**Background**

Owners of 8 to 12 m boats want to anchor from the helm. They need an electric drum winch on the foredeck or in the anchor well, which hauls and stores the rode and lets the anchor fall freely. At anchor, a cleat takes the load.

**Goals**

- Store 80 m of 12 mm rope and 5 m of 8 mm chain.
- Pull at least 3 kN with the drum nearly empty, and lift a 20 kg anchor with its chain on a full drum.
- Bring in the whole rode within 5 minutes.
- Let a 15 to 20 kg anchor fall by its own weight, fully released within 4 s of the command. The drum must not overrun.
- Work from one up/down switch that reverses the motor, with no other control line.
- Offer lowering under power as a setting, for crowded harbours.
- Hold the anchor when the switch is let go after hauling or lowering under power.
- If the power fails after a hard haul, let one person release the anchor with no more than 250 N.

**Constraints**

- Volume: 250 a year.
- Room: 530 mm along the drum's axis, 510 mm across, 400 mm high.
- Mass: 45 kg at most.
- Deck pattern: eight M10 bolts in two rows of four, at 70 mm pitch, with the rows 150 mm apart. The rope leads off square to the rows.
- Supply: 12 V. The boat provides battery, breaker and reversing solenoid.
- Environment: salt spray, standing water, long idle periods.
- Cost: a middle-priced product. Cost matters, but not ahead of corrosion life.
- Maker: a small marine metalwork shop. The volume pays for no dies or moulds, and its lathe takes neither very wide nor long work.

---

**What the rode asks of drum and motor**

Packed square, 80 m of 12 mm rope fills 11.5 million mm³. Five metres of chain, taken as 27 mm square, adds 3.6 million. A drum 253 mm wide between 330 mm flanges, on a 43 mm core, holds about 17.4 million with 15 mm of rim left free. Flanges of 280 mm would hold only 12 million.

The small core also gives the pull. The first layer of rope runs at 21.5 + 6 = 27.5 mm radius, so 110 N m gives 4 kN. On an 80 mm core the same torque would give 2.4 kN, below the target.

The rope makes about 177 turns. At 67 rpm that takes 2.6 minutes. The power is 110 N m x 7 rad/s = 770 W, so I buy a 1200 W, 12 V motor on a size 63 worm gearbox of 45:1. The worm holds the shaft when the switch is released, which a spur or planetary gearbox would do only with an added brake.

**Support at both ends**

A drum overhung from the gearbox would save an upright. But 4 kN at the far end of the core acts 259 mm from the gearbox hub, and 1,036 N m on a 25 mm shaft means about 680 MPa. The far end therefore gets its own bearing.

The base is one U of 6.35 mm 316 plate, laser cut and bent twice. Its uprights stand in the plane of the rope's pull. The rope leaves over the top of the core, 213.5 mm above the deck, so overturning puts 4,000 x 213.5 / 150 = 5.7 kN on one row of deck bolts, or 1.4 kN each. The drive-side upright has a 35 mm slot, open at the top, so that the finished rotor drops in.

The gearbox's register and seal stand 11.5 mm proud of its face, and its 40 mm hub 15 mm, all too wide for that slot. A 21 mm aluminium adaptor takes them in. Four cap screws hold it to the gearbox, and four M10 studs hold it to the upright.

Standing salt water eats aluminium that touches stainless steel, and without a drain 18 mm of it would stand in the adaptor's bore, below the upright's slot. Two slots, 12 mm wide, on either side of the lowest cap screw leave less than 1 mm. A 1 mm nylon gasket keeps the adaptor off the upright. The two make 22 mm together: on a 22 mm adaptor, the gasket would use up the 1 mm of float that the shaft has in the gearbox hub to take up errors of the bent base.

**Free fall from a reversing motor**

Driving the drum backwards through the worm only lowers the anchor at motor speed. A solenoid clutch needs another control line, and a hand clutch needs someone at the bow. So the motor's own reversal works the clutch.

The drum runs loose on the shaft. A bronze cone is pinned to the shaft at the drive end, and a 120 mm nut runs on an M24 x 3 thread at the other. Screwing the nut in presses a nylon washer on the drum and pushes the drum onto the cone.

To screw the nut, something must hold it while the shaft turns. A sprung plunger stands 7 mm out of its rim and meets a fixed declutcher with two opposite ratchet teeth. On UP, one tooth stops the nut and the thread closes the clutch. On DOWN, the other stops it and the thread opens it. Each tooth has a ramp on its back, so the plunger rides over it the other way.

The nut travels 7.15 mm, or 2.4 turns. With up to one turn before the plunger finds its stop, release takes about 3 s.

**Why a cone, and why small pads**

At 5 kN of clamp and friction of 0.2, a 20° cone of 35 mm mean radius carries 0.2 x 5,000 x 0.035 / sin 20° = 102 N m. The greased thread passes the other 8 N m through nut and washer. If the cone slips, the washer's drag on the nut tightens it further. A flat disc of the cone's radius would carry 35 N m and need more than twice the clamp, which a hand would then have to undo. At 20° the cone is too steep for bronze to wedge.

The washer is gripped on 70 mm pads, not over its full 120 mm, which keeps the friction radius small for the hand. Freeing the nut after a rated haul should take about 37 N m. The loose hook handle has its grip 206 mm from the axis, so that is 180 N.

**Keeping the falling drum in check**

A nylon pin, sprung with 26 N, rubs on the far flange 103 mm from the axis. It follows the drum if heel makes it float. The declutcher stands 8.8 mm from the flange, so the drum meets the clutch washer first, with 1.65 mm to spare.

The declutcher slides 21 mm down a slot in the upright. Lowered, it misses the plunger, and a closed clutch then stays closed for lowering under power.

**Shaft and bearings**

The shaft is one 25.4 mm bar of 420 stainless, hardened and tempered. The worst section is the 8 mm cross hole for the cone pin. With the rope at the drive end, a simple beam gives about 275 N m there; on some 830 mm³ of section modulus that is 330 MPa, before the torque is added. The hole's edge about doubles it, and every turn reverses it, which 420 can't last at in salt water. A stall on the first layer, which triples the load, may bend the shaft. Before release the shaft must get thicker at the pin, with stall and fatigue worked out anew. Fatigue at this hole is then to be tested.

If the motor stalls at an estimated 330 N m, the pin sees 330 / 0.0254 = 13 kN on each shear face, before the clutch's thrust is added. A heavy-duty coiled pin should carry about 41 kN in double shear, which the supplier has to confirm.

The drum bushes, end bush, brake bush and brake pin are nylon, which needs no grease and doesn't corrode. Nylon swells in water, so the running fits start with 0.6 to 0.8 mm of play. A bronze hat bush on the shaft's end is the journal in the end bush, and its flange is also the stop for the open nut.

**Making 250 a year**

- Base, flanges and handle are laser cut from the same 6.35 mm plate.
- Hubs, tube, nut, cone and bushes are turned from bar or tube. Cone and seat each have taper and bore cut in one chucking.
- The drum is TIG welded and polished. It is too wide for the lathe, so its cone seat and pad are ground true afterwards and its bush seats sized in a drill jig.
- The shaft is too long for the lathe. It is bright bar, threaded by a die head, with its gearbox seat ground.
- The declutcher is milled from bar, with ramps that are arcs for a disc cutter. The adaptor's drain slots are milled too, and its gasket is cut from 1 mm nylon sheet.
- Gearmotor, key, cone pin, O-ring and fasteners are bought.

**Order of assembly**

1. Weld and true the drum, then press in its bushes.
2. Pin the cone to the shaft. Slide on the drum, then screw on the nut, with plunger and washer, and the hat bush. Lay in the key.
3. Fit end bush, brake and declutcher to the far upright.
4. Lower the rotor into the slot, slide its tip into the end bush, and fit end washer and screw.
5. Bolt the adaptor to the gearbox, with barrier paste on cap screws and studs. Hang the gasket on the studs and slide the drive onto the shaft. Push the open drum aside to reach the four stud nuts, then fit the shaft's M10 screw.

**Check against the brief**

- Storage: met, 15.2 of 17.4 million mm³ if the rope is guided on evenly.
- Pull of 3 kN: met, 4 kN by torque and about 3.6 kN after end-bearing friction; but the shaft must get thicker at the pin to last at that pull.
- Full drum: met, 110 / 0.15 = 730 N against about 265 N for anchor and chain.
- Rode in within 5 minutes: met, under 3.
- Free fall: a 15 kg anchor in water gives 3.5 N m on the bare core, against an estimated 2 N m of drag. To be tested. Overrun: missed by estimate. With all 80 m of rope on it, the drum has about 0.18 kg m², and when the anchor lands at 2 m/s it runs on some two turns against 2 N m. It needs a brake that drags harder at speed, as a constant drag strong enough would hold the anchor on the bare core.
- Release within 4 s: met, about 3 s.
- One switch: met with the declutcher raised.
- Power lowering: met with it lowered.
- Holding: by the worm, as long as the clutch is closed; creep under vibration is to be tested. Letting go of the switch doesn't stop a free fall: UP must close the clutch first.
- Hand release: 180 N after a rated haul, or about 215 N with a greasy cone, both estimates. To be tested. After a stall it is missed, at about three times that. Before the winch is sold, the handle needs a loose extension tube that puts the hand 600 mm from the axis, for 645 x 206 / 600 = 221 N even with a greasy cone, to be confirmed after a real stall; the handle's hook and tooth have to be worked out for 133 N m, and the tube needs open space above the winch while in use.
- Room: met, 482 x 459 x 351 mm in 530 x 510 x 400, and about 365 mm high with the handle hooked on.
- Mass: met, about 38 kg of 45.
- Deck pattern, 12 V: met, with two rows of four 11 mm holes, 70 mm pitch, 150 mm apart, and a 12 V motor.
- Corrosion life: not shown. 420 pits in salt water, so the shaft needs a more resistant steel of like strength, and the supplier has to confirm the gearmotor's sealing. The whole is then to be tested.
- Cost: not costed; quotes are needed before release.

Some weak spots stay open. The end bush runs at about 0.9 MPa m/s at full pull, above nylon's continuous limit, so it needs a better rated bearing material. As drawn, it is a wear part and full pull is for short spells. The plunger leaves each stop about 2 mm before the nut's travel ends, and from there only the drag of the other tooth's ramp holds the nut back; it has to be compared with the thread's drag in cold grease. With the declutcher lowered, UP won't close an open clutch; with it raised, the handle won't; a label must say so. The 316 nut depends on grease, and needs a set greasing interval or a bronze thread. The aluminium adaptor still meets stainless steel at its studs and screws, with only the barrier paste between; if that fails in salt spray, the adaptor needs another material. The model doesn't have the handle's extension tube yet, nor a hook and tooth worked out for it.

design.py (build123d, millimetres) builds the pieces and their assembly, and ends with product, the parts list, where each made piece names the folder of its shop programs. Its other words: bodies: what moves as one, the first standing still; joins: how the copies of a body hold; joints: a tree, each at 0 in the pose drawn; after: joints that move first; holds_by: the pair that keeps a setting, or hand, or load; loose: taken away before the rest moves; stops: copies that meet at the end of a range; followers: pushed along until they touch; springs: their two ends; cables: drawn only; order: each copy with the way it comes from, and how far; show: about six seconds of the product at work; stands: false if it is held, hung or bolted down; mounted: what a wall, door or bench holds; comes_out: pulls right out; yearly: how many are made in a year; spec: the ratings, loads, sizes and flows of such a product; aside: pushed off its place meanwhile.

FILE: design.py
"""Electric free-fall drum winch for boat anchoring. The shaft lies along x, with the drive at -x."""

from math import asin, atan2, degrees, hypot, radians, tan

from build123d import *


# Base
PLATE = 6.35
BASE_L, BASE_W, AXIS_H, BEND_R = 328, 200, 186, 6.35
BOLT_D, BOLT_PITCH, BOLT_ROWS = 11, 70, 150  # for eight M10 deck bolts
SHAFT_SLOT, CORNER_R = 35, 3
STUD_SQUARE = 11
PAWL_SLOT_W, PAWL_SLOT_L = 12, 46  # slid down it, the declutcher misses the plunger: the clutch stays as the handle sets it
WALL_OUT = BASE_L / 2
WALL_IN = WALL_OUT - PLATE

# Drum
DRUM_X, DRUM_W, FLANGE_D, CORE_D = -7, 253, 330, 43
PAD_D, PAD_BORE, PAD_PROUD = 70, 43, 0.5  # hub and nut grip the clutch washer on these small pads, so that a hand can undo it
HUB_D, HUB_TOP_D, HUB_H = 90, 71, 19.5
NOSE_D, NOSE_TOP_D, NOSE_H = 67, 45, 6
SPIGOT_D, SPIGOT_L, WELD_GAP, SLIP_FIT = 86, 5.5, 0.2, 0.05
SEAT_D, SEAT_DEPTH, CONE_ANGLE = 78, 20.5, 20  # too steep for bronze to wedge in it
TUBE_BORE, TUBE_END_D = 31.75, 41  # the bore of the stock tube
BUSH_D, BUSH_L, BUSH_PLAY, NYLON_GRIP = 33, 23, 0.7, 0.1  # pressed in and soaked, the nylon keeps 0.2 of its play
BARB, BARB_L, BARB_LEAD, SNAP_PLAY = 0.3, 2, 1.5, 0.25  # each nylon bush is held by a barb
BUSH_SUNK, GROOVE_D, GROOVE_W = 2.25, 34, 2.5
EYE_X, EYE_R, EYE_DROP = 74.5, 10, 30  # the eye holds the rope's tail; three turns stay on the core and take the pull
EYE_ROD = 7.938
SOCKET_D, SOCKET_FLOOR = 8.2, 16  # under the weld beads at the eye's feet
HUB_L = SPIGOT_L + HUB_H + NOSE_H
HUB_FACE = DRUM_W / 2 + SPIGOT_L
PAD_H = PLATE - SPIGOT_L + PAD_PROUD
TUBE_L, TUBE_END_L = 2 * (HUB_FACE - SEAT_DEPTH), HUB_L - SEAT_DEPTH
FLANGE_X = DRUM_X + DRUM_W / 2 + PLATE
TAPER = tan(radians(CONE_ANGLE))

# Drive: a size 63 worm gearbox with a 25 H7 hollow hub, a 75 register and eight M8 holes on a 90 circle
GEAR_BORE, GEAR_HUB_D, GEAR_HUB_L = 25, 40, 120
GEAR_FACE, REGISTER_D, GEAR_PCD, GEAR_THREAD_L = 45, 75, 90, 14
CASE_D, CASE_W, COVER_D, COVER_SEAM, COVER_FACE = 129, 53, 140, 31.5, 38
WHEEL_D, WHEEL_W = 100, 30  # the worm wheel between its bearings
WORM_DROP, MOTOR_Y, MOTOR_REACH, MOTOR_D, MOTOR_FLANGE_D = 62, 97, 293.5, 114, 105
TERMINAL_YS, TERMINAL_H = (170, 200, 230), 22  # F1, A2 and F2
ADAPTOR_D, ADAPTOR_T = 108, 21
ADAPTOR_BORE, REGISTER_DEPTH, CAP_HOLE, CAP_BORE, CAP_DEPTH = 71, 5.5, 9, 14, 10.5
DRAIN_SLOT_W, DRAIN_SLOT_DEPTH = 12, 8
GASKET_T, GASKET_HOLE = 1, 10.5  # keeps the aluminium off the steel base
STUD_D, STUD_L, SCREW_D = 10, 42, 8
KEY_W, KEY_H, KEY_L, KEYWAY_DEPTH, HUB_KEYWAY = 8, 7, 80, 4, 3.3  # DIN 6885 for a 25 shaft
SHAFT_FLOAT = 1  # the shaft floats in the hub, which takes up the error of the bent base
KEY_Z = KEY_L / 2 + 4
ADAPTOR_X = -WALL_OUT - GASKET_T - ADAPTOR_T
GEAR_X = ADAPTOR_X - GEAR_FACE
SHAFT_X = GEAR_X - GEAR_HUB_L / 2 - SHAFT_FLOAT

# Shaft and end bearing
BAR_D, SHAFT_FIT = 25.4, 0.02
THREAD_D, THREAD_PITCH, THREAD_L = 24, 3, 50  # M24, right hand, greased
DRIVE_TAP_L, END_TAP_L = 25, 27
CONE_D, CONE_L = 76, 16  # a renewable bronze cone
CONE_PIN_D, CONE_PIN_BORE, CONE_PIN_L = 8, 4, 50  # a coiled pin, ISO 8748, that holds the cone when the motor stalls
HAT_X, HAT_L, HAT_RIM_D, HAT_RIM = 152, 16.5, 35, 3.2
HAT_FLOOR, UNDERCUT_D, UNDERCUT_W = 2, 24.2, 5  # screwed home on the shaft's end, where the end screw clamps its floor
HAT_D, HAT_PLAY = 30, 0.6  # pressed in and soaked, the nylon keeps 0.2 of its play
END_BUSH_D, END_RIM_D, END_RIM = 35, 41, 4
END_WASHER_D, END_WASHER_T, SCREW_HOLE = 35, 4, 8.5
SHAFT_L, DRIVE_SEAT_L = HAT_X + HAT_L - HAT_FLOOR - SHAFT_X, GEAR_HUB_L + 4
CONE_X = DRUM_X - HUB_FACE + (SEAT_D - CONE_D) / 2 / TAPER
CONE_PIN_X = CONE_X + CONE_L / 2

# Clutch, fully open. At the rated torque it clamps with about 5 kN, and opens with 37 N m: 180 N on the handle, 570 N on the plunger
NUT_X, NUT_D, NUT_T, NUT_L = 156.5, 120, 17.5, 27.5
WASHER_BORE, WASHER_T, WASHER_PLAY = 40, 5.5, 0.2
NOTCHES, NOTCH_W, NOTCH_DEPTH, NOTCH_L = 4, 6.5, 6.5, 13.5
PLUNGER_ANGLE, PLUNGER_Z, PLUNGER_HOLE, PLUNGER_D = 45, 9.5, 7.6, 7.5
PLUNGER_REACH, DOG_FLAT, DOG_L = 67, 2.75, 5.5  # its flats meet the stops face to face, and never touch the bore
COLLAR_D, COLLAR_L, COLLAR_FLAT, COLLAR_PLAY = 13, 4, 5.6, 0.15  # this flat slides on the recess's floor, so that it can't turn
RECESS_IN, RECESS_OUT, RECESS_W, RECESS_R = 20.5, 47, 19, 3.5  # open at the back, to drain and be rinsed
SPRING_SEAT, SPRING_SEAT_D, ORING_CORD = 2, 7.4, 1.8  # the O-ring cushions the plunger's return and closes its bore
PLUNGER_COIL, PLUNGER_WIRE, PLUNGER_FREE = 7, 1, 32
PAWL_DROP, PAWL_UNDER, PAWL_OVER = 73.5, 9.5, 11
PAWL_L = 18
STOP_H, VEE_Z = 5.5, 14
VEE_W = 7
STOP_Y, STOP_LAND, RAMP_OFFSET = 11, 0.5, 13.5  # each ramp is an arc about a point beside the shaft, and rises at 12 degrees
PAWL_COLLAR_D, PAWL_COLLAR_L, TONGUE_L, TONGUE_PLAY = 25, 5, 5, 0.3
PAWL_WASHER_D, PAWL_WASHER_T = 40, 7
SLEEVE_D, SLEEVE_RIM_D, SLEEVE_RIM, SLEEVE_PLAY = 14, 22, 3, 0.5  # takes the screw's clamp past the nylon
HAT_RECESS_D, HAT_RECESS = 36.5, NUT_X - HAT_X
RECESS_DEPTH = PLUNGER_Z + COLLAR_FLAT + COLLAR_PLAY
COLLAR_TOP = RECESS_OUT - ORING_CORD
STEM_L = PLUNGER_REACH - COLLAR_TOP
SPRING_FOOT, SPRING_HEAD = RECESS_IN - SPRING_SEAT, COLLAR_TOP - COLLAR_L + SPRING_SEAT
CREST = PAWL_DROP - PAWL_OVER
RAMP_R = hypot(RAMP_OFFSET + STOP_Y - STOP_LAND, CREST)
STOP_LEAN = degrees(atan2(STOP_Y, CREST) + asin(DOG_FLAT / hypot(STOP_Y, CREST)))  # as the plunger leans when it arrives
CLUTCH_TRAVEL = NUT_X - NUT_T - WASHER_T - FLANGE_X - PAD_PROUD

# Drag brake: the pin stands out against the flange, as its spring holds it
BRAKE_Y, BRAKE_DROP, BRAKE_D, BRAKE_L, BRAKE_SPIGOT_D, BRAKE_PROUD = 50, 90, 30, 34, 25, 5
BRAKE_BORE, BRAKE_FLOOR, DRAIN_D = 20, 2.5, 6
PIN_L, POCKET_D, POCKET_DEPTH = 26, 14, 18
PIN_PLAY = 0.8  # soaked, the pin still slides where the upright grips its bush
BRAKE_COIL, BRAKE_WIRE, BRAKE_FREE = 13, 1.4, 43.5
BRAKE_X = WALL_OUT + BRAKE_PROUD
BRAKE_SPRING_X = FLANGE_X + PIN_L - POCKET_DEPTH
BRAKE_FITTED = BRAKE_X - BRAKE_FLOOR - BRAKE_SPRING_X

# Handle, about the middle of the nut
HANDLE_X, GRIP_AT, GRIP_R, GRIP_HEX = 150, (-126, 163.5), 15, 13.2  # the hexagon fits an M8 head
ARM_ANGLE, ARM_TAPER, HEEL_ANGLE = 137, 1.7, 114.5
NECK_AT, HOOK_AT, HOOK_R = (-23.5, 83), (71.5, -3), 72
TOOTH_W, TOOTH_L, RELIEF_W, RELIEF_TOP = 5, 2.5, 13, PLUNGER_REACH + 1

# Bought washers: outside, bore, thickness
LOCK_8, CAP_LOCK, FLAT_8, LOCK_10 = (14.8, 8.1, 2), (12.7, 8.1, 2), (16, 8.4, 1.6), (18.1, 10.2, 2.2)
FLAT_10 = (30, 10.5, 1.5)

UP = (Align.CENTER, Align.CENTER, Align.MIN)
DOWN = (Align.CENTER, Align.CENTER, Align.MAX)


def right(x, y=0, z=0):
    """A place measured from the shaft's axis, with the piece's z pointing away from the drive and its y up."""
    return Plane((x, y, AXIS_H + z), x_dir=(0, 1, 0), z_dir=(1, 0, 0)).location


def left(x, y=0, z=0):
    """The same, with the piece's z pointing toward the drive."""
    return right(x, y, z) * Rot(Y=180)


def radial(r):
    """A place on the plunger's axis, pointing outward."""
    return left(NUT_X - PLUNGER_Z) * Rot(Z=PLUNGER_ANGLE) * Pos(X=r) * Rot(Y=90)


def on_motor(y, height=0):
    """A place low on the motor's inboard side, pointing outward."""
    return Pos(GEAR_X, y, AXIS_H - WORM_DROP) * Rot(Y=135) * Pos(Z=MOTOR_D / 2 + height)


def polar(r, angle):
    return Vector(r, 0).rotate(Axis.Z, angle)


def rims(builder, d, *heights):
    """The round edges of diameter d at these heights."""
    circles = builder.edges().filter_by(GeomType.CIRCLE)
    return [e for e in circles if abs(2 * e.radius - d) < 0.005 and any(abs(e.arc_center.Z - z) < 0.005 for z in heights)]


def make_ring(outer, bore, height):
    with BuildPart() as ring:
        Cylinder(outer / 2, height, align=UP)
        Hole(bore / 2)
    return ring.part


def make_barb(hole, length=BARB_L):
    """Snaps through a hole: a square back at z = 0, and a lead-in at the top."""
    with BuildPart() as barb:
        Cylinder(hole / 2 + BARB, length - BARB_LEAD, align=UP)
        with Locations((0, 0, length)):
            Cone(hole / 2 + BARB, hole / 2 - BARB, BARB_LEAD, align=DOWN)
    return barb.part


def make_base():
    with BuildPart() as base:
        with BuildSketch(Plane.XZ) as section:
            Rectangle(BASE_L, AXIS_H + BASE_W, align=(Align.CENTER, Align.MIN))
            fillet(section.vertices().group_by(Axis.Y)[0], BEND_R + PLATE)
            with Locations((0, PLATE)):
                RectangleRounded(2 * WALL_IN, 3 * AXIS_H, BEND_R, align=(Align.CENTER, Align.MIN), mode=Mode.SUBTRACT)
        extrude(amount=BASE_W / 2, both=True)
        with BuildSketch(Plane.YZ):
            Rectangle(BASE_W, AXIS_H, align=(Align.CENTER, Align.MIN))
            with Locations((0, AXIS_H)):
                Circle(BASE_W / 2)
        extrude(amount=BASE_L, both=True, mode=Mode.INTERSECT)
        with GridLocations(BOLT_PITCH, BOLT_ROWS, 4, 2):
            Hole(BOLT_D / 2)
        with BuildSketch(Plane(right(-WALL_OUT))):  # the shaft drops into this slot
            SlotCenterPoint((0, BASE_W / 2), (0, 0), SHAFT_SLOT)
            with PolarLocations(GEAR_PCD / 2, 4, 45, rotate=False):
                RectangleRounded(STUD_SQUARE, STUD_SQUARE, 1)
        extrude(amount=PLATE, mode=Mode.SUBTRACT)
        horns = base.edges().filter_by(Axis.X).filter_by(lambda e: e.center().X < 0).group_by(Axis.Z)[-1]
        fillet(horns, CORNER_R)
        with BuildSketch(Plane(right(WALL_IN))):
            Circle(END_BUSH_D / 2)
            with Locations((BRAKE_Y, -BRAKE_DROP)):
                Circle(BRAKE_SPIGOT_D / 2)
            with Locations((0, PAWL_COLLAR_D / 2 - PAWL_DROP)):
                RectangleRounded(PAWL_SLOT_W, PAWL_SLOT_L, 1, align=(Align.CENTER, Align.MAX))
        extrude(amount=PLATE, mode=Mode.SUBTRACT)
    return base.part


def make_flange():
    return make_ring(FLANGE_D, SPIGOT_D, PLATE)


def make_hub_blank():
    with BuildPart() as hub:
        Cylinder((SPIGOT_D - WELD_GAP) / 2, SPIGOT_L, align=UP)
        with Locations((0, 0, SPIGOT_L)):
            Cone(HUB_D / 2, HUB_TOP_D / 2, HUB_H, align=UP)
        with Locations((0, 0, HUB_L)):
            Cone(NOSE_D / 2, NOSE_TOP_D / 2, NOSE_H, align=DOWN)
        Hole(TUBE_END_D / 2)
        chamfer(rims(hub, TUBE_END_D, HUB_L), 0.4)
    return hub.part


def make_hub():
    with BuildPart() as hub:
        add(make_hub_blank())
        Cone(SEAT_D / 2, SEAT_D / 2 - TAPER * SEAT_DEPTH, SEAT_DEPTH, align=UP, mode=Mode.SUBTRACT)
    return hub.part


def make_thrust_hub():
    with BuildPart() as hub:
        add(make_hub_blank())
        Cylinder(PAD_D / 2, PAD_H, align=DOWN)
        with Locations(Plane.YX.offset(PAD_H)):  # room for the nut's boss
            Hole(PAD_BORE / 2, PAD_H + SEAT_DEPTH)
    return hub.part


def make_tube():
    with BuildPart() as tube:
        Cylinder(CORE_D / 2, TUBE_L - 2 * TUBE_END_L)
        Cylinder((TUBE_END_D - SLIP_FIT) / 2, TUBE_L)
        with Locations(Plane.XY.offset(TUBE_L / 2), Plane.YX.offset(TUBE_L / 2)):
            CounterBoreHole(TUBE_BORE / 2, BUSH_D / 2, BUSH_SUNK + BUSH_L)
            with Locations((0, 0, SNAP_PLAY - BUSH_SUNK)):
                Cylinder(GROOVE_D / 2, GROOVE_W, align=DOWN, mode=Mode.SUBTRACT)
        chamfer(rims(tube, BUSH_D, -TUBE_L / 2, TUBE_L / 2), 0.5)
        with BuildSketch(Plane.XZ.offset(SOCKET_FLOOR)):
            with Locations((-EYE_R, EYE_X - DRUM_X), (EYE_R, EYE_X - DRUM_X)):
                Circle(SOCKET_D / 2)
        extrude(amount=CORE_D, mode=Mode.SUBTRACT)
    return tube.part


def make_eye():
    with BuildPart() as eye:
        with BuildLine():
            bow = CenterArc((0, 0), EYE_R, 180, 180)
            for end in (bow @ 0, bow @ 1):
                PolarLine(end, EYE_DROP - SOCKET_FLOOR, 90)
        with BuildSketch(Plane.XZ.offset(SOCKET_FLOOR - EYE_DROP)), Locations((-EYE_R, 0)):
            Circle(EYE_ROD / 2)
        sweep()
    return eye.part


def make_drum_bush():
    with BuildPart() as bush:
        Cylinder((BUSH_D + NYLON_GRIP) / 2, BUSH_L, align=UP)
        add(make_barb(BUSH_D))
        Hole((BAR_D + BUSH_PLAY) / 2)
        chamfer(rims(bush, BUSH_D + NYLON_GRIP, BUSH_L) + rims(bush, BAR_D + BUSH_PLAY, 0, BUSH_L), 0.8)
    return bush.part


def make_drum_shaft():
    with BuildPart() as shaft:
        Cylinder(THREAD_D / 2, SHAFT_L, align=UP)
        Cylinder((GEAR_BORE - SHAFT_FIT) / 2, DRIVE_SEAT_L, align=UP)
        with Locations((0, 0, DRIVE_SEAT_L)):
            Cylinder(BAR_D / 2, SHAFT_L - DRIVE_SEAT_L - THREAD_L, align=UP)
        chamfer(rims(shaft, GEAR_BORE - SHAFT_FIT, 0) + rims(shaft, THREAD_D, SHAFT_L), 1)
        with Locations(Plane.YX):
            Hole(STUD_D / 2, DRIVE_TAP_L)
        with Locations((0, 0, SHAFT_L)):
            Hole(SCREW_D / 2, END_TAP_L)
        with Locations(Plane((0, 0, CONE_PIN_X - SHAFT_X), z_dir=(0, 1, 0))):
            Hole(CONE_PIN_D / 2)
        with BuildSketch(Plane.XZ.offset(GEAR_BORE / 2 - KEYWAY_DEPTH)), Locations((0, KEY_Z)):
            SlotOverall(KEY_L, KEY_W, rotation=90)
        extrude(amount=KEY_H, mode=Mode.SUBTRACT)
    return shaft.part


def make_cone():
    with BuildPart() as cone:
        Cone(CONE_D / 2, CONE_D / 2 - TAPER * CONE_L, CONE_L, align=UP)
        Hole((BAR_D + SLIP_FIT) / 2)
        with Locations(Plane((0, 0, CONE_L / 2), z_dir=(0, 1, 0))):
            Hole(CONE_PIN_D / 2)
    return cone.part


def make_nut():
    with BuildPart() as nut:
        Cylinder(NUT_D / 2, NUT_T - PAD_PROUD, align=UP)
        Cylinder(PAD_D / 2, NUT_T, align=UP)
        Cylinder((WASHER_BORE - WASHER_PLAY) / 2, NUT_L, align=UP)  # the washer lies loose on this boss
        with Locations(Plane.YX):
            CounterBoreHole(THREAD_D / 2, HAT_RECESS_D / 2, HAT_RECESS)
        chamfer(rims(nut, HAT_RECESS_D, 0), 0.5)
        chamfer(rims(nut, NUT_D, 0) + rims(nut, WASHER_BORE - WASHER_PLAY, NUT_L), 1)
        with BuildSketch(), PolarLocations(NUT_D / 2, NOTCHES, -PLUNGER_ANGLE):
            SlotOverall(2 * NOTCH_DEPTH, NOTCH_W)
        extrude(amount=NOTCH_L, mode=Mode.SUBTRACT)
        with BuildSketch(), Locations((RECESS_IN, 0)):
            RectangleRounded(RECESS_OUT - RECESS_IN, RECESS_W, RECESS_R, align=(Align.MIN, Align.CENTER))
        extrude(amount=RECESS_DEPTH, mode=Mode.SUBTRACT)
        with Locations(Plane((NUT_D / 2, 0, PLUNGER_Z), z_dir=(1, 0, 0))):  # plunger bore and spring seat, in line
            CounterBoreHole(SPRING_SEAT_D / 2, PLUNGER_HOLE / 2, NUT_D / 2 - RECESS_OUT + 2, NUT_D / 2 - SPRING_FOOT)
    return nut.part


def make_clutch_washer():
    return make_ring(NUT_D, WASHER_BORE, WASHER_T)


def make_plunger():
    with BuildPart() as plunger:
        with BuildSketch():
            Circle(COLLAR_D / 2)
            split(bisect_by=Plane.YZ.offset(-COLLAR_FLAT))
        extrude(amount=-COLLAR_L)
        Cylinder(PLUNGER_D / 2, STEM_L, align=UP)
        fillet(rims(plunger, PLUNGER_D, STEM_L), 1.5)
        with Locations((0, 0, STEM_L)), PolarLocations(DOG_FLAT + PLUNGER_D / 2, 2, 90):
            Box(PLUNGER_D, PLUNGER_D, DOG_L, align=DOWN, mode=Mode.SUBTRACT)
        with Locations(Plane.YX.offset(COLLAR_L)):
            Hole(SPRING_SEAT_D / 2, SPRING_SEAT)
    return plunger.part


def make_plunger_spring():
    return make_ring(PLUNGER_COIL, PLUNGER_COIL - 2 * PLUNGER_WIRE, SPRING_HEAD - SPRING_FOOT)


def make_pawl_outline():
    side = STOP_Y + STOP_H * tan(radians(STOP_LEAN))
    with BuildSketch() as outline:
        Polygon((0, -PAWL_UNDER), (side, -PAWL_UNDER), (side, PAWL_OVER - STOP_H), (STOP_Y, PAWL_OVER), (0, PAWL_OVER), align=None)
        mirror(about=Plane.YZ)
    return outline.sketch


def make_declutcher():
    """Two opposite ratchet teeth. The one toward the drum stops the shut nut in reverse, and lets it pass when hauling;
    the other stops the open nut when hauling, and lets it pass in reverse."""
    with BuildPart() as pawl:
        with BuildSketch():
            Circle(PAWL_COLLAR_D / 2)
            Rectangle(PAWL_SLOT_W - TONGUE_PLAY, PAWL_COLLAR_D, mode=Mode.INTERSECT)
        extrude(amount=-TONGUE_L)
        Cylinder(PAWL_COLLAR_D / 2, PAWL_COLLAR_L, align=UP)
        with BuildSketch(Plane.XY.offset(PAWL_COLLAR_L)):
            add(make_pawl_outline())
        extrude(amount=PAWL_L)
        with Locations((RAMP_OFFSET, PAWL_DROP, VEE_Z)):
            Cylinder(RAMP_R, PAWL_L, align=UP, mode=Mode.SUBTRACT)
        with Locations((-RAMP_OFFSET, PAWL_DROP, VEE_Z)):
            Cylinder(RAMP_R, VEE_Z - PAWL_COLLAR_L, align=DOWN, mode=Mode.SUBTRACT)
        with BuildSketch(Plane.YZ), Locations((PAWL_OVER, VEE_Z)):
            Triangle(a=VEE_W, B=60, C=60, rotation=90, align=(Align.CENTER, Align.MIN))
        extrude(amount=PAWL_COLLAR_D, both=True, mode=Mode.SUBTRACT)
        Hole(SCREW_D / 2)
    return pawl.part


def make_pawl_sleeve():
    with BuildPart() as sleeve:
        Cylinder(SLEEVE_RIM_D / 2, SLEEVE_RIM, align=UP)
        Cylinder(SLEEVE_D / 2, PAWL_WASHER_T, align=UP)
        Hole(SCREW_HOLE / 2)
    return sleeve.part


def make_pawl_washer():
    with BuildPart() as washer:
        Cylinder(PAWL_WASHER_D / 2, PAWL_WASHER_T, align=UP)
        fillet(rims(washer, PAWL_WASHER_D, PAWL_WASHER_T), 3)
        with Locations(Plane.YX):
            CounterBoreHole((SLEEVE_D + SLEEVE_PLAY) / 2, (SLEEVE_RIM_D + SLEEVE_PLAY) / 2, SLEEVE_RIM + SLEEVE_PLAY)
    return washer.part

def make_hat_bush():
    with BuildPart() as hat:
        Cylinder(HAT_RIM_D / 2, HAT_RIM, align=UP)
        Cylinder((HAT_D - HAT_PLAY) / 2, HAT_L, align=UP)
        chamfer(rims(hat, HAT_D - HAT_PLAY, HAT_L), 0.5)
        with Locations(Plane.YX):
            CounterBoreHole(SCREW_HOLE / 2, THREAD_D / 2, HAT_L - HAT_FLOOR)
        with Locations((0, 0, HAT_L - HAT_FLOOR)):
            Cylinder(UNDERCUT_D / 2, UNDERCUT_W, align=DOWN, mode=Mode.SUBTRACT)
    return hat.part


def make_end_bush():
    seat = PLATE + SNAP_PLAY
    with BuildPart() as bush:
        Cylinder(END_RIM_D / 2, END_RIM, align=DOWN)
        chamfer(rims(bush, END_RIM_D, -END_RIM), 0.8)
        Cylinder((END_BUSH_D + NYLON_GRIP) / 2, seat, align=UP)
        with Locations((0, 0, seat)):
            add(make_barb(END_BUSH_D))
        Hole(HAT_D / 2)
    return bush.part

def make_end_washer():
    with BuildPart() as washer:
        add(make_ring(END_WASHER_D, SCREW_HOLE, END_WASHER_T))
        chamfer(rims(washer, END_WASHER_D, END_WASHER_T), 1)
    return washer.part


def make_brake_bush():
    spigot, barb = BRAKE_PROUD + PLATE, BRAKE_PROUD - SNAP_PLAY
    with BuildPart() as bush:
        with Locations(Plane.YX.offset(-barb)):
            add(make_barb(BRAKE_SPIGOT_D, barb))
        with Locations((0, 0, barb)):
            Cylinder((BRAKE_SPIGOT_D + NYLON_GRIP) / 2, spigot - barb, align=UP)
        with Locations((0, 0, BRAKE_L)):
            Cylinder(BRAKE_D / 2, BRAKE_L - spigot, align=DOWN)
            CounterBoreHole(DRAIN_D / 2, BRAKE_BORE / 2, BRAKE_L - BRAKE_FLOOR)
        chamfer(rims(bush, BRAKE_D, BRAKE_L), 2.5)
    return bush.part


def make_brake_pin():
    with BuildPart() as pin:
        Cylinder((BRAKE_BORE - PIN_PLAY) / 2, PIN_L, align=UP)
        chamfer(rims(pin, BRAKE_BORE - PIN_PLAY, 0), 2)
        chamfer(rims(pin, BRAKE_BORE - PIN_PLAY, PIN_L), 0.5)
        with Locations((0, 0, PIN_L)):
            Hole(POCKET_D / 2, POCKET_DEPTH)
    return pin.part


def make_brake_spring():
    return make_ring(BRAKE_COIL, BRAKE_COIL - 2 * BRAKE_WIRE, BRAKE_FITTED)


def make_handle():
    grip, heel, hook = Vector(GRIP_AT), polar(NUT_D / 2, HEEL_ANGLE), Vector(HOOK_AT)
    upper, lower = (grip + polar(GRIP_R, ARM_ANGLE + way * (90 + ARM_TAPER)) for way in (-1, 1))
    with BuildPart() as handle:
        with BuildSketch():
            with BuildLine():
                RadiusArc(hook, NECK_AT, -HOOK_R)
                Line(NECK_AT, upper)
                ThreePointArc(upper, grip + polar(GRIP_R, ARM_ANGLE), lower)
                Polyline(lower, heel, (0, hook.Y), hook)
            make_face()
            Circle(NUT_D / 2, mode=Mode.SUBTRACT)
            SlotOverall(2 * RELIEF_TOP, RELIEF_W, rotation=PLUNGER_ANGLE, mode=Mode.SUBTRACT)  # clears the plunger
            with Locations((NUT_D / 2 - TOOTH_L, hook.Y)):
                Rectangle(2 * TOOTH_L, TOOTH_W, align=Align.MIN)
            with Locations(grip):
                RegularPolygon(GRIP_HEX / 2, 6, major_radius=False, rotation=ARM_ANGLE + 30, mode=Mode.SUBTRACT)
        extrude(amount=PLATE)
    return handle.part


def make_adaptor():
    with BuildPart() as adaptor:
        Cylinder(ADAPTOR_D / 2, ADAPTOR_T, align=UP)
        with Locations(Plane.YX):
            CounterBoreHole(ADAPTOR_BORE / 2, REGISTER_D / 2, REGISTER_DEPTH)
        chamfer(rims(adaptor, ADAPTOR_D, 0, ADAPTOR_T), 0.5)
        with Locations((0, 0, ADAPTOR_T)):
            with PolarLocations(GEAR_PCD / 2, 4):
                CounterBoreHole(CAP_HOLE / 2, CAP_BORE / 2, CAP_DEPTH)
            with PolarLocations(GEAR_PCD / 2, 4, 45):
                Hole(STUD_D / 2)
            with PolarLocations(0, 2, 247.5, 45, endpoint=True):  # drains, on either side of the lowest cap screw
                Box(ADAPTOR_D, DRAIN_SLOT_W, DRAIN_SLOT_DEPTH, align=(Align.MIN, Align.CENTER, Align.MAX), mode=Mode.SUBTRACT)
    return adaptor.part


def make_gasket():
    with BuildPart() as gasket:
        add(make_ring(ADAPTOR_D, ADAPTOR_BORE, GASKET_T))
        with PolarLocations(GEAR_PCD / 2, 4, 45):
            Hole(GASKET_HOLE / 2)
    return gasket.part


# Bought pieces


def make_gearbox_cover():
    pad_r, pad_h, scallop_r, scallop_depth = 54.5, GEAR_FACE - COVER_FACE, 12, 3
    pocket_in, pocket_out, spoke_w, rib_w = 39, 50.5, 18, 3.5
    register_h, seal_d, seal_top_d, seal_h = 5, 70, 65, 6.5
    with BuildPart() as cover:
        with Locations((0, 0, COVER_FACE)):
            Cylinder(COVER_D / 2, COVER_FACE - COVER_SEAM, align=DOWN)
        chamfer(rims(cover, COVER_D, COVER_SEAM), 0.8)
        with BuildSketch(Plane.XY.offset(COVER_FACE)):  # the mounting pad, scalloped and pocketed
            Circle(pad_r)
            with PolarLocations(pad_r + scallop_r - scallop_depth, 8):
                Circle(scallop_r, mode=Mode.SUBTRACT)
        extrude(amount=pad_h)
        with BuildSketch(Plane.XY.offset(COVER_FACE)):
            Circle(pocket_out)
            Circle(pocket_in, mode=Mode.SUBTRACT)
            with PolarLocations(GEAR_PCD / 2, 8):
                Rectangle(spoke_w, spoke_w, mode=Mode.SUBTRACT)
        extrude(amount=pad_h, mode=Mode.SUBTRACT)
        with BuildSketch(Plane.XZ):
            Polygon((pad_r - 1, COVER_FACE), (COVER_D / 2 - 0.5, COVER_FACE), (pad_r - 1, GEAR_FACE), align=None)
        rib = extrude(amount=rib_w / 2, both=True, mode=Mode.PRIVATE)
        with PolarLocations(0, 8, 22.5):
            add(rib)
        with Locations((0, 0, GEAR_FACE)):
            Cylinder((REGISTER_D - 0.05) / 2, register_h, align=UP)
        with Locations((0, 0, GEAR_FACE + register_h)):
            Cone(seal_d / 2, seal_top_d / 2, seal_h, align=UP)
    return cover.part


def make_gearbox():
    worm = Plane((0, -WORM_DROP, 0), x_dir=(0, 0, -1), z_dir=(1, 0, 0))
    fin_top, fin_t, fin_pitch, fin_slope, web_h = 69.5, 3, 12, 76, 42
    lug_r, lug_circle, filler_d, filler_top = 8.5, 59.5, 22, 72
    cap_end, cap_start, boss_start, neck_start, neck_end, flange_hole, flange_pcd = -80, -53, 50, 78, 90, 8, 90
    barrel = [  # from, to, diameter, and the width and height between its flats
        (cap_end, cap_start, 71, 72, 69.5),
        (cap_start, boss_start, 64, 57, 65),
        (boss_start, neck_start, 82, 79, 74),
        (neck_start, neck_end, 80, 60, 81),
    ]
    with BuildPart() as box:
        with Locations((0, 0, COVER_SEAM)):
            Cylinder(COVER_D / 2, COVER_SEAM - CASE_W / 2, align=DOWN)
        add(make_gearbox_cover())
        mirror(about=Plane.XY)
        Cylinder(CASE_D / 2, CASE_W)
        with PolarLocations(lug_circle, 5, 0, 180, endpoint=True):  # lugs for the cover screws
            Cylinder(lug_r, CASE_W)
        with BuildSketch(*[Plane.XY.offset(fin_pitch * (k - 1.5)) for k in range(4)]):
            Trapezoid(COVER_D - 1, fin_top, fin_slope, align=(Align.CENTER, Align.MIN))
        extrude(amount=fin_t / 2, both=True)
        Box(COVER_D - 1, web_h, 3 * fin_pitch + fin_t, align=(Align.CENTER, Align.MAX, Align.CENTER))
        Cylinder(filler_d / 2, filler_top, rotation=(-90, 0, 0), align=UP)
        for start, end, d, wide, high in barrel:
            with BuildSketch(worm.offset(start)):
                Circle(d / 2)
                Rectangle(wide, high, mode=Mode.INTERSECT)
            extrude(amount=end - start)
        with Locations(worm.offset(boss_start)):
            Cone(28, 36, 6, align=DOWN)  # blend into the bearing boss
        with Locations(worm.offset(neck_end)), GridLocations(52, 52, 2, 2):  # lugs for the flange screws
            Cylinder(6.5, neck_end - boss_start - 10, align=DOWN)
        with BuildSketch(worm.offset(neck_end)):
            Circle(MOTOR_FLANGE_D / 2)
            with PolarLocations(flange_pcd / 2, 2):
                Circle(flange_hole / 2, mode=Mode.SUBTRACT)
        extrude(amount=MOTOR_Y - neck_end)
        Hole(GEAR_HUB_D / 2 + 0.05)
        Cylinder(WHEEL_D / 2 + 1, WHEEL_W + 0.1, mode=Mode.SUBTRACT)
        with Locations(Plane.XY.offset(GEAR_FACE), Plane.YX.offset(GEAR_FACE)), PolarLocations(GEAR_PCD / 2, 8):
            Hole(SCREW_D / 2, GEAR_THREAD_L)
    return box.part


def make_gearbox_hub():
    with BuildPart() as hub:
        Cylinder(GEAR_HUB_D / 2, GEAR_HUB_L)
        Cylinder(WHEEL_D / 2, WHEEL_W)
        Hole(GEAR_BORE / 2)
        Box(KEY_W, GEAR_BORE / 2 + HUB_KEYWAY, GEAR_HUB_L, align=(Align.CENTER, Align.MAX, Align.CENTER), mode=Mode.SUBTRACT)
    return hub.part


def make_motor():
    shield, cap, cap_d, cap_r, crown, crown_d, crown_top_d = 8, 37, MOTOR_D + 1, 5, 9, 80, 45
    cap_end = MOTOR_REACH - MOTOR_Y - crown
    with BuildPart() as motor:
        with Locations((0, 0, shield)):
            Cylinder(MOTOR_D / 2, cap_end - cap - shield, align=UP)
        chamfer(motor.edges().filter_by(GeomType.CIRCLE), 1)  # the seams of the yoke
        Cylinder(cap_d / 2, shield, align=UP)
        chamfer(rims(motor, cap_d, 0), (MOTOR_D - MOTOR_FLANGE_D) / 2)
        with Locations((0, 0, cap_end)):
            Cylinder(cap_d / 2, cap, align=DOWN)
            Cone(crown_d / 2, crown_top_d / 2, crown, align=UP)
        fillet(rims(motor, cap_d, cap_end), cap_r)
    return motor.part


def make_terminal():
    with BuildPart() as terminal:
        Cylinder(9, 5, align=UP)
        add(make_hexagon(13, 14))
        Cylinder(SCREW_D / 2, TERMINAL_H, align=UP)
    return terminal.part


def make_hexagon(flats, height):
    with BuildPart() as hexagon:
        Cylinder(0.58 * flats, height, align=UP)
        chamfer(hexagon.edges().sort_by(Axis.Z)[-1], 0.08 * flats)
        with BuildSketch():
            RegularPolygon(flats / 2, 6, major_radius=False)
        extrude(amount=height, mode=Mode.INTERSECT)
    return hexagon.part


def make_screw(d, length, flats, head):
    with BuildPart() as screw:
        add(make_hexagon(flats, head))
        Cylinder(d / 2, length, align=DOWN)
    return screw.part


def make_stud_nut():
    with BuildPart() as nut:
        add(make_hexagon(16, 5))
        Hole(STUD_D / 2)
    return nut.part


def make_cap_screw():
    with BuildPart() as screw:
        Cylinder(6.5, 8, align=UP)
        Cylinder(SCREW_D / 2, 25, align=DOWN)
        with BuildSketch(Plane.XY.offset(8)):
            RegularPolygon(3, 6, major_radius=False)
        extrude(amount=-4.4, mode=Mode.SUBTRACT)
    return screw.part


def make_spring_washer(outer, bore, height):
    with BuildPart() as washer:
        add(make_ring(outer, bore, height))
        with Locations(Location((outer / 2, 0, height / 2), (30, 0, 0))):
            Box(outer / 2, 0.5, 4 * height, mode=Mode.SUBTRACT)
    return washer.part


def make_cone_pin():
    with BuildPart() as pin:
        Cylinder(CONE_PIN_D / 2, CONE_PIN_L)
        chamfer(pin.edges().filter_by(GeomType.CIRCLE), 0.75)
        Hole(CONE_PIN_BORE / 2)
    return pin.part


def make_key():
    with BuildPart() as key:
        with BuildSketch(Plane.XZ):
            SlotOverall(KEY_L, KEY_W, rotation=90)
        extrude(amount=KEY_H)
    return key.part


if __name__ == "__main__":
    flange, bush, terminal = make_flange(), make_drum_bush(), make_terminal()
    cap_screw, stud, stud_nut = make_cap_screw(), Cylinder(STUD_D / 2, STUD_L, align=DOWN), make_stud_nut()
    lock_10, lock_8, screw_8 = make_spring_washer(*LOCK_10), make_spring_washer(*LOCK_8), make_screw(SCREW_D, 30, 13, 5.3)
    caps, studs = PolarLocations(GEAR_PCD / 2, 4), PolarLocations(GEAR_PCD / 2, 4, 45)
    cap_lock, cap_x = make_spring_washer(*CAP_LOCK), ADAPTOR_X + ADAPTOR_T - CAP_DEPTH
    tip_x, pawl_x = HAT_X + HAT_L + END_WASHER_T, WALL_OUT + PAWL_WASHER_T
    assembly = Compound(children=[
        Location() * make_base(),  # Base
        left(DRUM_X - DRUM_W / 2) * flange,  # Drum flange-1
        right(DRUM_X + DRUM_W / 2) * flange,  # Drum flange-2
        right(DRUM_X - HUB_FACE) * make_hub(),  # Drum hub
        left(DRUM_X + HUB_FACE) * make_thrust_hub(),  # Thrust hub
        right(DRUM_X) * make_tube(),  # Drum tube
        right(EYE_X, 0, -EYE_DROP) * make_eye(),  # Rope eye
        right(DRUM_X - TUBE_L / 2 + BUSH_SUNK) * bush,  # Drum bush-1
        left(DRUM_X + TUBE_L / 2 - BUSH_SUNK) * bush,  # Drum bush-2
        right(SHAFT_X) * make_drum_shaft(),  # Drum shaft
        right(CONE_X) * make_cone(),  # Clutch cone
        right(CONE_PIN_X) * Rot(X=90) * make_cone_pin(),  # Cone pin
        right(SHAFT_X + KEY_Z, 0, KEYWAY_DEPTH - GEAR_BORE / 2) * make_key(),  # Key
        left(NUT_X) * Rot(Z=PLUNGER_ANGLE) * make_nut(),  # Clutch nut
        left(NUT_X - NUT_T) * make_clutch_washer(),  # Clutch washer
        radial(COLLAR_TOP) * make_plunger(),  # Plunger
        radial(COLLAR_TOP + ORING_CORD / 2) * Torus((PLUNGER_D + ORING_CORD) / 2, ORING_CORD / 2),  # O-ring
        radial(SPRING_FOOT) * make_plunger_spring(),  # Plunger spring
        left(HANDLE_X) * make_handle(),  # Clutch handle
        right(HAT_X) * make_hat_bush(),  # Hat bush
        left(WALL_OUT) * make_end_bush(),  # End bush
        right(HAT_X + HAT_L) * make_end_washer(),  # End washer
        right(tip_x) * lock_8,  # Spring washer M8-1
        right(tip_x + LOCK_8[2]) * screw_8,  # Screw M8-1
        left(WALL_IN, 0, -PAWL_DROP) * make_declutcher(),  # Declutcher
        right(WALL_OUT, 0, -PAWL_DROP) * make_pawl_sleeve(),  # Declutcher sleeve
        right(WALL_OUT, 0, -PAWL_DROP) * make_pawl_washer(),  # Declutcher washer
        right(pawl_x, 0, -PAWL_DROP) * make_ring(*FLAT_8),  # Washer M8
        right(pawl_x + FLAT_8[2], 0, -PAWL_DROP) * lock_8,  # Spring washer M8-2
        right(pawl_x + FLAT_8[2] + LOCK_8[2], 0, -PAWL_DROP) * screw_8,  # Screw M8-2
        left(BRAKE_X, BRAKE_Y, -BRAKE_DROP) * make_brake_bush(),  # Brake bush
        right(FLANGE_X, BRAKE_Y, -BRAKE_DROP) * make_brake_pin(),  # Brake pin
        right(BRAKE_SPRING_X, BRAKE_Y, -BRAKE_DROP) * make_brake_spring(),  # Brake spring
        right(GEAR_X) * make_gearbox(),  # Gearbox
        right(GEAR_X) * make_gearbox_hub(),  # Gearbox hub
        right(GEAR_X, MOTOR_Y, -WORM_DROP) * Rot(Y=90) * make_motor(),  # Motor
        *[on_motor(y) * terminal for y in TERMINAL_YS],  # Motor terminal
        right(ADAPTOR_X) * make_adaptor(),  # Adaptor
        right(-WALL_OUT - GASKET_T) * make_gasket(),  # Adaptor gasket
        *[right(cap_x) * place * cap_lock for place in caps],  # Cap screw washer
        *[right(cap_x + CAP_LOCK[2]) * place * cap_screw for place in caps],  # Cap screw
        *[right(ADAPTOR_X + STUD_L) * place * stud for place in studs],  # Stud
        *[right(-WALL_IN) * place * lock_10 for place in studs],  # Spring washer M10
        *[right(-WALL_IN + LOCK_10[2]) * place * stud_nut for place in studs],  # Stud nut
        left(SHAFT_X) * make_ring(*FLAT_10),  # Washer M10
        left(SHAFT_X - FLAT_10[2]) * lock_10,  # Spring washer M10-5
        left(SHAFT_X - FLAT_10[2] - LOCK_10[2]) * make_screw(STUD_D, 25, 16, 6.4),  # Screw M10
    ])

STEEL, NYLON, ALUMINIUM = "stainless steel 316", "PA6", "aluminium 6061-T6"
SHAFT_STEEL = "stainless steel 420"
SPRING_WIRE = "stainless steel 304"
BRONZE = "phosphor bronze"
TORQUE, PULL = 110, 4000  # N m at the shaft, and newtons on the first layer of 12 mm rope
DRIVE = f"worm gear motor 12 V 1200 W, size 63, 45:1, 67 rpm, {TORQUE} N m, hollow hub 25"
X, BACK, ON_AXIS = [1, 0, 0], [-1, 0, 0], [0, 0, AXIS_H]
CLOSED = -360 * CLUTCH_TRAVEL / THREAD_PITCH
AT_UP, AT_DOWN = 122, 148  # how far the nut has turned when its plunger meets each stop
CLOSING, HAULED = AT_UP - CLOSED, AT_DOWN - CLOSED + 720
PAWL_AT, LOWERED = [WALL_OUT, 0, AXIS_H - PAWL_DROP], PAWL_SLOT_L - PAWL_COLLAR_D
OUTWARD = list(radial(1).position - radial(0).position)
GEARMOTOR = ["Gearbox-1", "Gearbox hub-1", "Motor-1", "Motor terminal-1", "Motor terminal-2", "Motor terminal-3"]
DRUM = ["Drum tube-1", "Drum hub-1", "Thrust hub-1", "Drum flange-1", "Drum flange-2", "Rope eye-1", "Drum bush-1", "Drum bush-2"]
UNHOOK = [0, -polar(1, 26).X, polar(1, 26).Y]


def made(folder, material=STEEL, finish="polished stainless steel", **more):
    return {"folder": folder, "material": material, "finish": finish, **more}


def stainless(name, **more):
    return {"bought": name, "material": STEEL, "finish": "stainless steel", **more}


def thread(male, d, pitch, start, end, x=0, y=0):
    return {"male": male, "d": d, "pitch": pitch, "from": [x, y, start], "to": [x, y, end]}


def four(name):
    return [f"{name}-{k}" for k in range(1, 5)]


def put(names, way, travel):
    return {"put": [names] if isinstance(names, str) else names, "from": way, "travel": travel}


product = {
    "name": "Electric free-fall drum winch",
    "yearly": 250,
    "stands": False,
    "mounted": ["Base-1"],
    "pieces": {
        "Base": made("base"),
        "Drum flange": made("drum_flange"),
        "Drum hub": made("drum_hub"),
        "Thrust hub": made("thrust_hub"),
        "Drum tube": made("drum_tube"),
        "Rope eye": made("rope_eye"),
        "Drum bush": made("drum_bush", NYLON, "black plastic"),
        "Drum shaft": made("drum_shaft", SHAFT_STEEL, "stainless steel", threads=[thread(True, THREAD_D, THREAD_PITCH, SHAFT_L, SHAFT_L - THREAD_L)]),
        "Clutch cone": made("clutch_cone", BRONZE, "bronze"),
        "Clutch nut": made("clutch_nut", finish="stainless steel", threads=[thread(False, THREAD_D, THREAD_PITCH, HAT_RECESS, NUT_L)]),
        "Clutch washer": made("clutch_washer", NYLON, "black plastic"),
        "Plunger": made("plunger", BRONZE, "bronze"),
        "Plunger spring": made("plunger_spring", SPRING_WIRE, "stainless steel"),
        "Clutch handle": made("clutch_handle"),
        "Hat bush": made("hat_bush", BRONZE, "bronze", threads=[thread(False, THREAD_D, THREAD_PITCH, 0, HAT_L - HAT_FLOOR - UNDERCUT_W)]),
        "End bush": made("end_bush", NYLON, "black plastic"),
        "End washer": made("end_washer", finish="stainless steel"),
        "Declutcher": made("declutcher", finish="stainless steel"),
        "Declutcher sleeve": made("declutcher_sleeve", finish="stainless steel"),
        "Declutcher washer": made("declutcher_washer", NYLON, "black plastic"),
        "Brake bush": made("brake_bush", NYLON, "black plastic"),
        "Brake pin": made("brake_pin", NYLON, "black plastic"),
        "Brake spring": made("brake_spring", SPRING_WIRE, "stainless steel"),
        "Adaptor": made("adaptor", ALUMINIUM, "anodised aluminium"),
        "Adaptor gasket": made("adaptor_gasket", NYLON, "black plastic"),
        "Gearbox": {"bought": DRIVE, "material": "aluminium A380", "finish": "light grey paint", "grams": 5200,  # four of its sixteen M8 holes are used
                    "threads": [thread(False, SCREW_D, 1.25, GEAR_FACE, GEAR_FACE - GEAR_THREAD_L, *list(polar(GEAR_PCD / 2, 90 * k))[:2]) for k in range(4)]},
        "Gearbox hub": {"bought": DRIVE, "material": "steel", "finish": "steel", "grams": 800},
        "Motor": {"bought": DRIVE, "material": "steel", "finish": "white paint", "grams": 8500},
        "Motor terminal": {"bought": DRIVE, "material": "brass", "finish": "brass", "grams": 25},
        "Key": stainless("parallel key DIN6885 A 8 x 7 x 80, stainless", grams=35),
        "Cone pin": stainless("coiled spring pin ISO 8748 8 x 50, heavy duty, austenitic stainless, 41 kN double shear", material="stainless steel 304", grams=15),
        "O-ring": {"bought": "ORING 7.5x1.8", "material": "rubber NBR"},
        "Cap screw": stainless("ISO4762 M8x25"),
        "Cap screw washer": stainless("spring lock washer M8, DIN 7980, square section, 8.1 x 12.7 x 2, stainless", grams=1),
        "Stud": stainless("ROD M10x42"),
        "Stud nut": stainless("ISO4035 M10"),
        "Screw M8": stainless("ISO4017 M8x30"),
        "Screw M10": stainless("ISO4017 M10x25"),
        "Washer M8": stainless("ISO7089 M8"),

        "Washer M10": stainless("penny washer M10, 30 x 1.5, stainless", grams=7),
        "Spring washer M8": stainless("spring lock washer M8, DIN 127 B, 8.1 x 14.8 x 2, stainless", grams=2),
        "Spring washer M10": stainless("spring lock washer M10, DIN 127 B, 10.2 x 18.1 x 2.2, stainless", grams=3),
    },
    "bodies": {
        "frame": ["Base-1"],
        "shaft": ["Drum shaft-1", "Clutch cone-1", "Cone pin-1", "Key-1", "Gearbox hub-1", "Hat bush-1", "End washer-1",
                  "Spring washer M8-1", "Screw M8-1", "Washer M10-1", "Spring washer M10-5", "Screw M10-1"],
        "drum": DRUM,
        "nut": ["Clutch nut-1", "Plunger spring-1"],
        "washer": ["Clutch washer-1"],
        "plunger": ["Plunger-1", "O-ring-1"],
        "declutcher": ["Declutcher-1", "Declutcher sleeve-1", "Declutcher washer-1", "Washer M8-1", "Spring washer M8-2"],
        "clamp screw": ["Screw M8-2"],
        "brake pin": ["Brake pin-1"],
        "handle": ["Clutch handle-1"],
    },
    "joins": [  # the welds are TIG; the snapped bushes are 0.1 tight as well
        *[[hub, "Drum tube-1", "weld"] for hub in ("Drum hub-1", "Thrust hub-1")],
        ["Drum flange-1", "Drum hub-1", "weld"],
        ["Drum flange-2", "Thrust hub-1", "weld"],
        *[[f"Drum bush-{k}", "Drum tube-1", "snap"] for k in (1, 2)],
        ["Rope eye-1", "Drum tube-1", "weld"],
        *[["Cone pin-1", pinned, "press"] for pinned in ("Drum shaft-1", "Clutch cone-1")],
        ["End bush-1", "Base-1", "snap"],
        ["Brake bush-1", "Base-1", "snap"],
    ],

    "joints": [
        {"name": "drive", "type": "hinge", "on": "frame", "moves": "shaft", "at": ON_AXIS, "axis": X, "holds_by": ["Gearbox-1", "Gearbox hub-1"]},
        # Closed, cone and washer lock the drum to the shaft. Open, it drags lightly on brake pin and cone, and can float as far as the washer
        {"name": "free fall", "type": "hinge", "on": "shaft", "moves": "drum", "at": ON_AXIS, "axis": X, "holds_by": ["Brake pin-1", "Drum flange-2"]},
        {"name": "clutch", "type": "screw", "on": "shaft", "moves": "nut", "at": ON_AXIS, "axis": X, "pitch": THREAD_PITCH, "range": [CLOSED, 0]},
        {"name": "washer", "type": "slide", "on": "nut", "moves": "washer", "at": ON_AXIS, "axis": BACK, "range": [0, CLUTCH_TRAVEL]},  # never off the boss
        {"name": "plunger", "type": "slide", "on": "nut", "moves": "plunger", "at": radial(COLLAR_TOP).position, "axis": OUTWARD, "range": [NUT_D / 2 - PLUNGER_REACH, 0]},  # in until flush
        {"name": "setting", "type": "slide", "on": "frame", "moves": "declutcher", "at": PAWL_AT, "axis": [0, 0, -1], "range": [0, LOWERED],
         "after": {"clamp": -180}, "holds_by": ["Declutcher-1", "Base-1"]},
        {"name": "clamp", "type": "screw", "on": "declutcher", "moves": "clamp screw", "at": PAWL_AT, "axis": BACK, "pitch": 1.25, "range": [-15 * 360, 0], "comes_out": True},
        {"name": "brake", "type": "slide", "on": "frame", "moves": "brake pin", "at": right(FLANGE_X, BRAKE_Y, -BRAKE_DROP).position, "axis": X, "range": [0, CLUTCH_TRAVEL]},
        # The handle slackens the nut; turned over, it tightens it, once its hexagon has lowered the declutcher out of the plunger's way.
        # It comes off before the motor runs, so it is listed on the frame
        {"name": "handle", "type": "slide", "on": "frame", "moves": "handle", "at": left(HANDLE_X).position, "axis": UNHOOK, "range": [0, 200], "loose": True},
    ],
    "stops": [
        {"joint": "clutch", "at": CLOSED, "between": ["Clutch washer-1", "Thrust hub-1"]},
        {"joint": "clutch", "at": 0, "between": ["Clutch nut-1", "Hat bush-1"]},
        {"joint": "washer", "at": 0, "between": ["Clutch washer-1", "Clutch nut-1"]},
        {"joint": "washer", "at": CLUTCH_TRAVEL, "between": ["Clutch washer-1", "Thrust hub-1"]},
        {"joint": "plunger", "at": 0, "between": ["O-ring-1", "Clutch nut-1"]},
        *[{"joint": "setting", "at": end, "between": ["Declutcher-1", "Base-1"]} for end in (0, LOWERED)],
    ],
    "followers": [
        {"joint": "plunger", "between": ["Plunger-1", "Declutcher-1"], "toward": 1},
        {"joint": "brake", "between": ["Brake pin-1", "Drum flange-2"], "toward": -1},
    ],
    "springs": [
        {"copy": "Plunger spring-1", "from": ["nut", radial(SPRING_FOOT).position], "to": ["plunger", radial(SPRING_HEAD).position]},
        {"copy": "Brake spring-1", "from": ["frame", right(BRAKE_X - BRAKE_FLOOR, BRAKE_Y, -BRAKE_DROP).position], "to": ["brake pin", right(BRAKE_SPRING_X, BRAKE_Y, -BRAKE_DROP).position]},
    ],
    "order": [
        {"group": "drum", "steps": [
            {"put": ["Drum tube-1"]}, put("Drum hub-1", BACK, 40), put("Thrust hub-1", X, 40), put("Rope eye-1", [0, 0, -1], 40),
            put("Drum flange-1", BACK, 20), put("Drum flange-2", X, 20), put("Drum bush-1", BACK, 60), put("Drum bush-2", X, 60)]},
        {"group": "plunger", "steps": [{"put": ["Plunger-1"]}, put("O-ring-1", OUTWARD, 25)]},
        {"group": "nut", "steps": [
            {"put": ["Clutch nut-1"]}, {"put": ["@plunger"], "path": [[(RECESS_OUT - PLUNGER_REACH - 0.3) * v for v in OUTWARD], [40, 0, 0]]},
            put("Plunger spring-1", X, 40), put("Clutch washer-1", BACK, 20)]},
        {"group": "rotor", "steps": [
            {"put": ["Drum shaft-1"]}, put("Clutch cone-1", BACK, 190), put("Cone pin-1", [0, 0, 1], 70),
            put("@drum", X, 330), put("@nut", X, 50), put("Hat bush-1", X, 20), put("Key-1", [0, 0, -1], 200)]},
        {"group": "drive", "steps": [
            {"put": GEARMOTOR}, put("Adaptor-1", X, 30), put(four("Cap screw washer"), X, 20), put(four("Cap screw"), X, 40), put(four("Stud"), X, 30),
            put("Adaptor gasket-1", X, 30)]},
        {"put": ["Base-1"]}, put("End bush-1", X, 20), put("Brake bush-1", BACK, 30), put("Brake spring-1", BACK, 40), put("Brake pin-1", BACK, 30),
        put("Declutcher-1", BACK, 20), put("Declutcher sleeve-1", X, 20), put("Declutcher washer-1", X, 20),
        put("Washer M8-1", X, 20), put("Spring washer M8-2", X, 20), put("Screw M8-2", X, 40),
        {"put": ["@rotor"], "path": [[-14, 0, 0], [0, 0, 300]]},
        put("End washer-1", X, 20), put("Spring washer M8-1", X, 20), put("Screw M8-1", X, 40),
        put("@drive", BACK, 160),
        {"put": four("Spring washer M10"), "path": [[14, 0, 0], [0, 300, 0]]},
        {"put": four("Stud nut"), "path": [[12, 0, 0], [0, 300, 0]], "aside": {name: [5, 0, 0] for name in [*DRUM, "Brake pin-1"]}},  # the open drum slides aside
        put("Washer M10-1", BACK, 20), put("Spring washer M10-5", BACK, 20), put("Screw M10-1", BACK, 40),
        put("Clutch handle-1", UNHOOK, 200),
    ],
    # Three 35 mm2 leads, on lugs under rubber boots, gripped by the boat's deck glands. F1 and F2 come from its reversing solenoid,
    # behind its isolator and 135 A breaker; A2 returns to battery minus. Only the leads are drawn
    "cables": [
        {"d": 10, "finish": f"{colour} rubber", "through": [["frame", on_motor(y, TERMINAL_H - 5).position, [1, 0, -1]], ["frame", [-WALL_OUT - 8, y, 0], [0, 0, -1]]]}
        for y, colour in zip(TERMINAL_YS, ("red", "black", "red"))
    ],
    "show": [
        {"move": {"handle": 200}, "seconds": 0.6},
        {"move": {"drive": AT_UP, "free fall": -AT_UP}, "seconds": 0.2, "steady": True},
        {"move": {"drive": CLOSING, "free fall": -CLOSING, "clutch": CLOSED}, "seconds": 1.2, "steady": True},
        {"move": {"drive": HAULED + 45}, "seconds": 2, "steady": True},
        {"move": {"drive": HAULED}, "seconds": 0.3},
        {"move": {"drive": HAULED + CLOSED, "free fall": -CLOSING + 360, "clutch": 0}, "seconds": 1.2, "steady": True},
        {"move": {"free fall": -CLOSING - 540}, "seconds": 1.2},
    ],
    "spec": {
        "volts": 12,
        "watts": 1200,
        "size": [482, 459, None],
        "loads": [{"joint": "drive", "newton_metres": TORQUE}, {"on": "Drum tube-1", "newtons": PULL, "way": [0, 1, 0]}],
    },
}
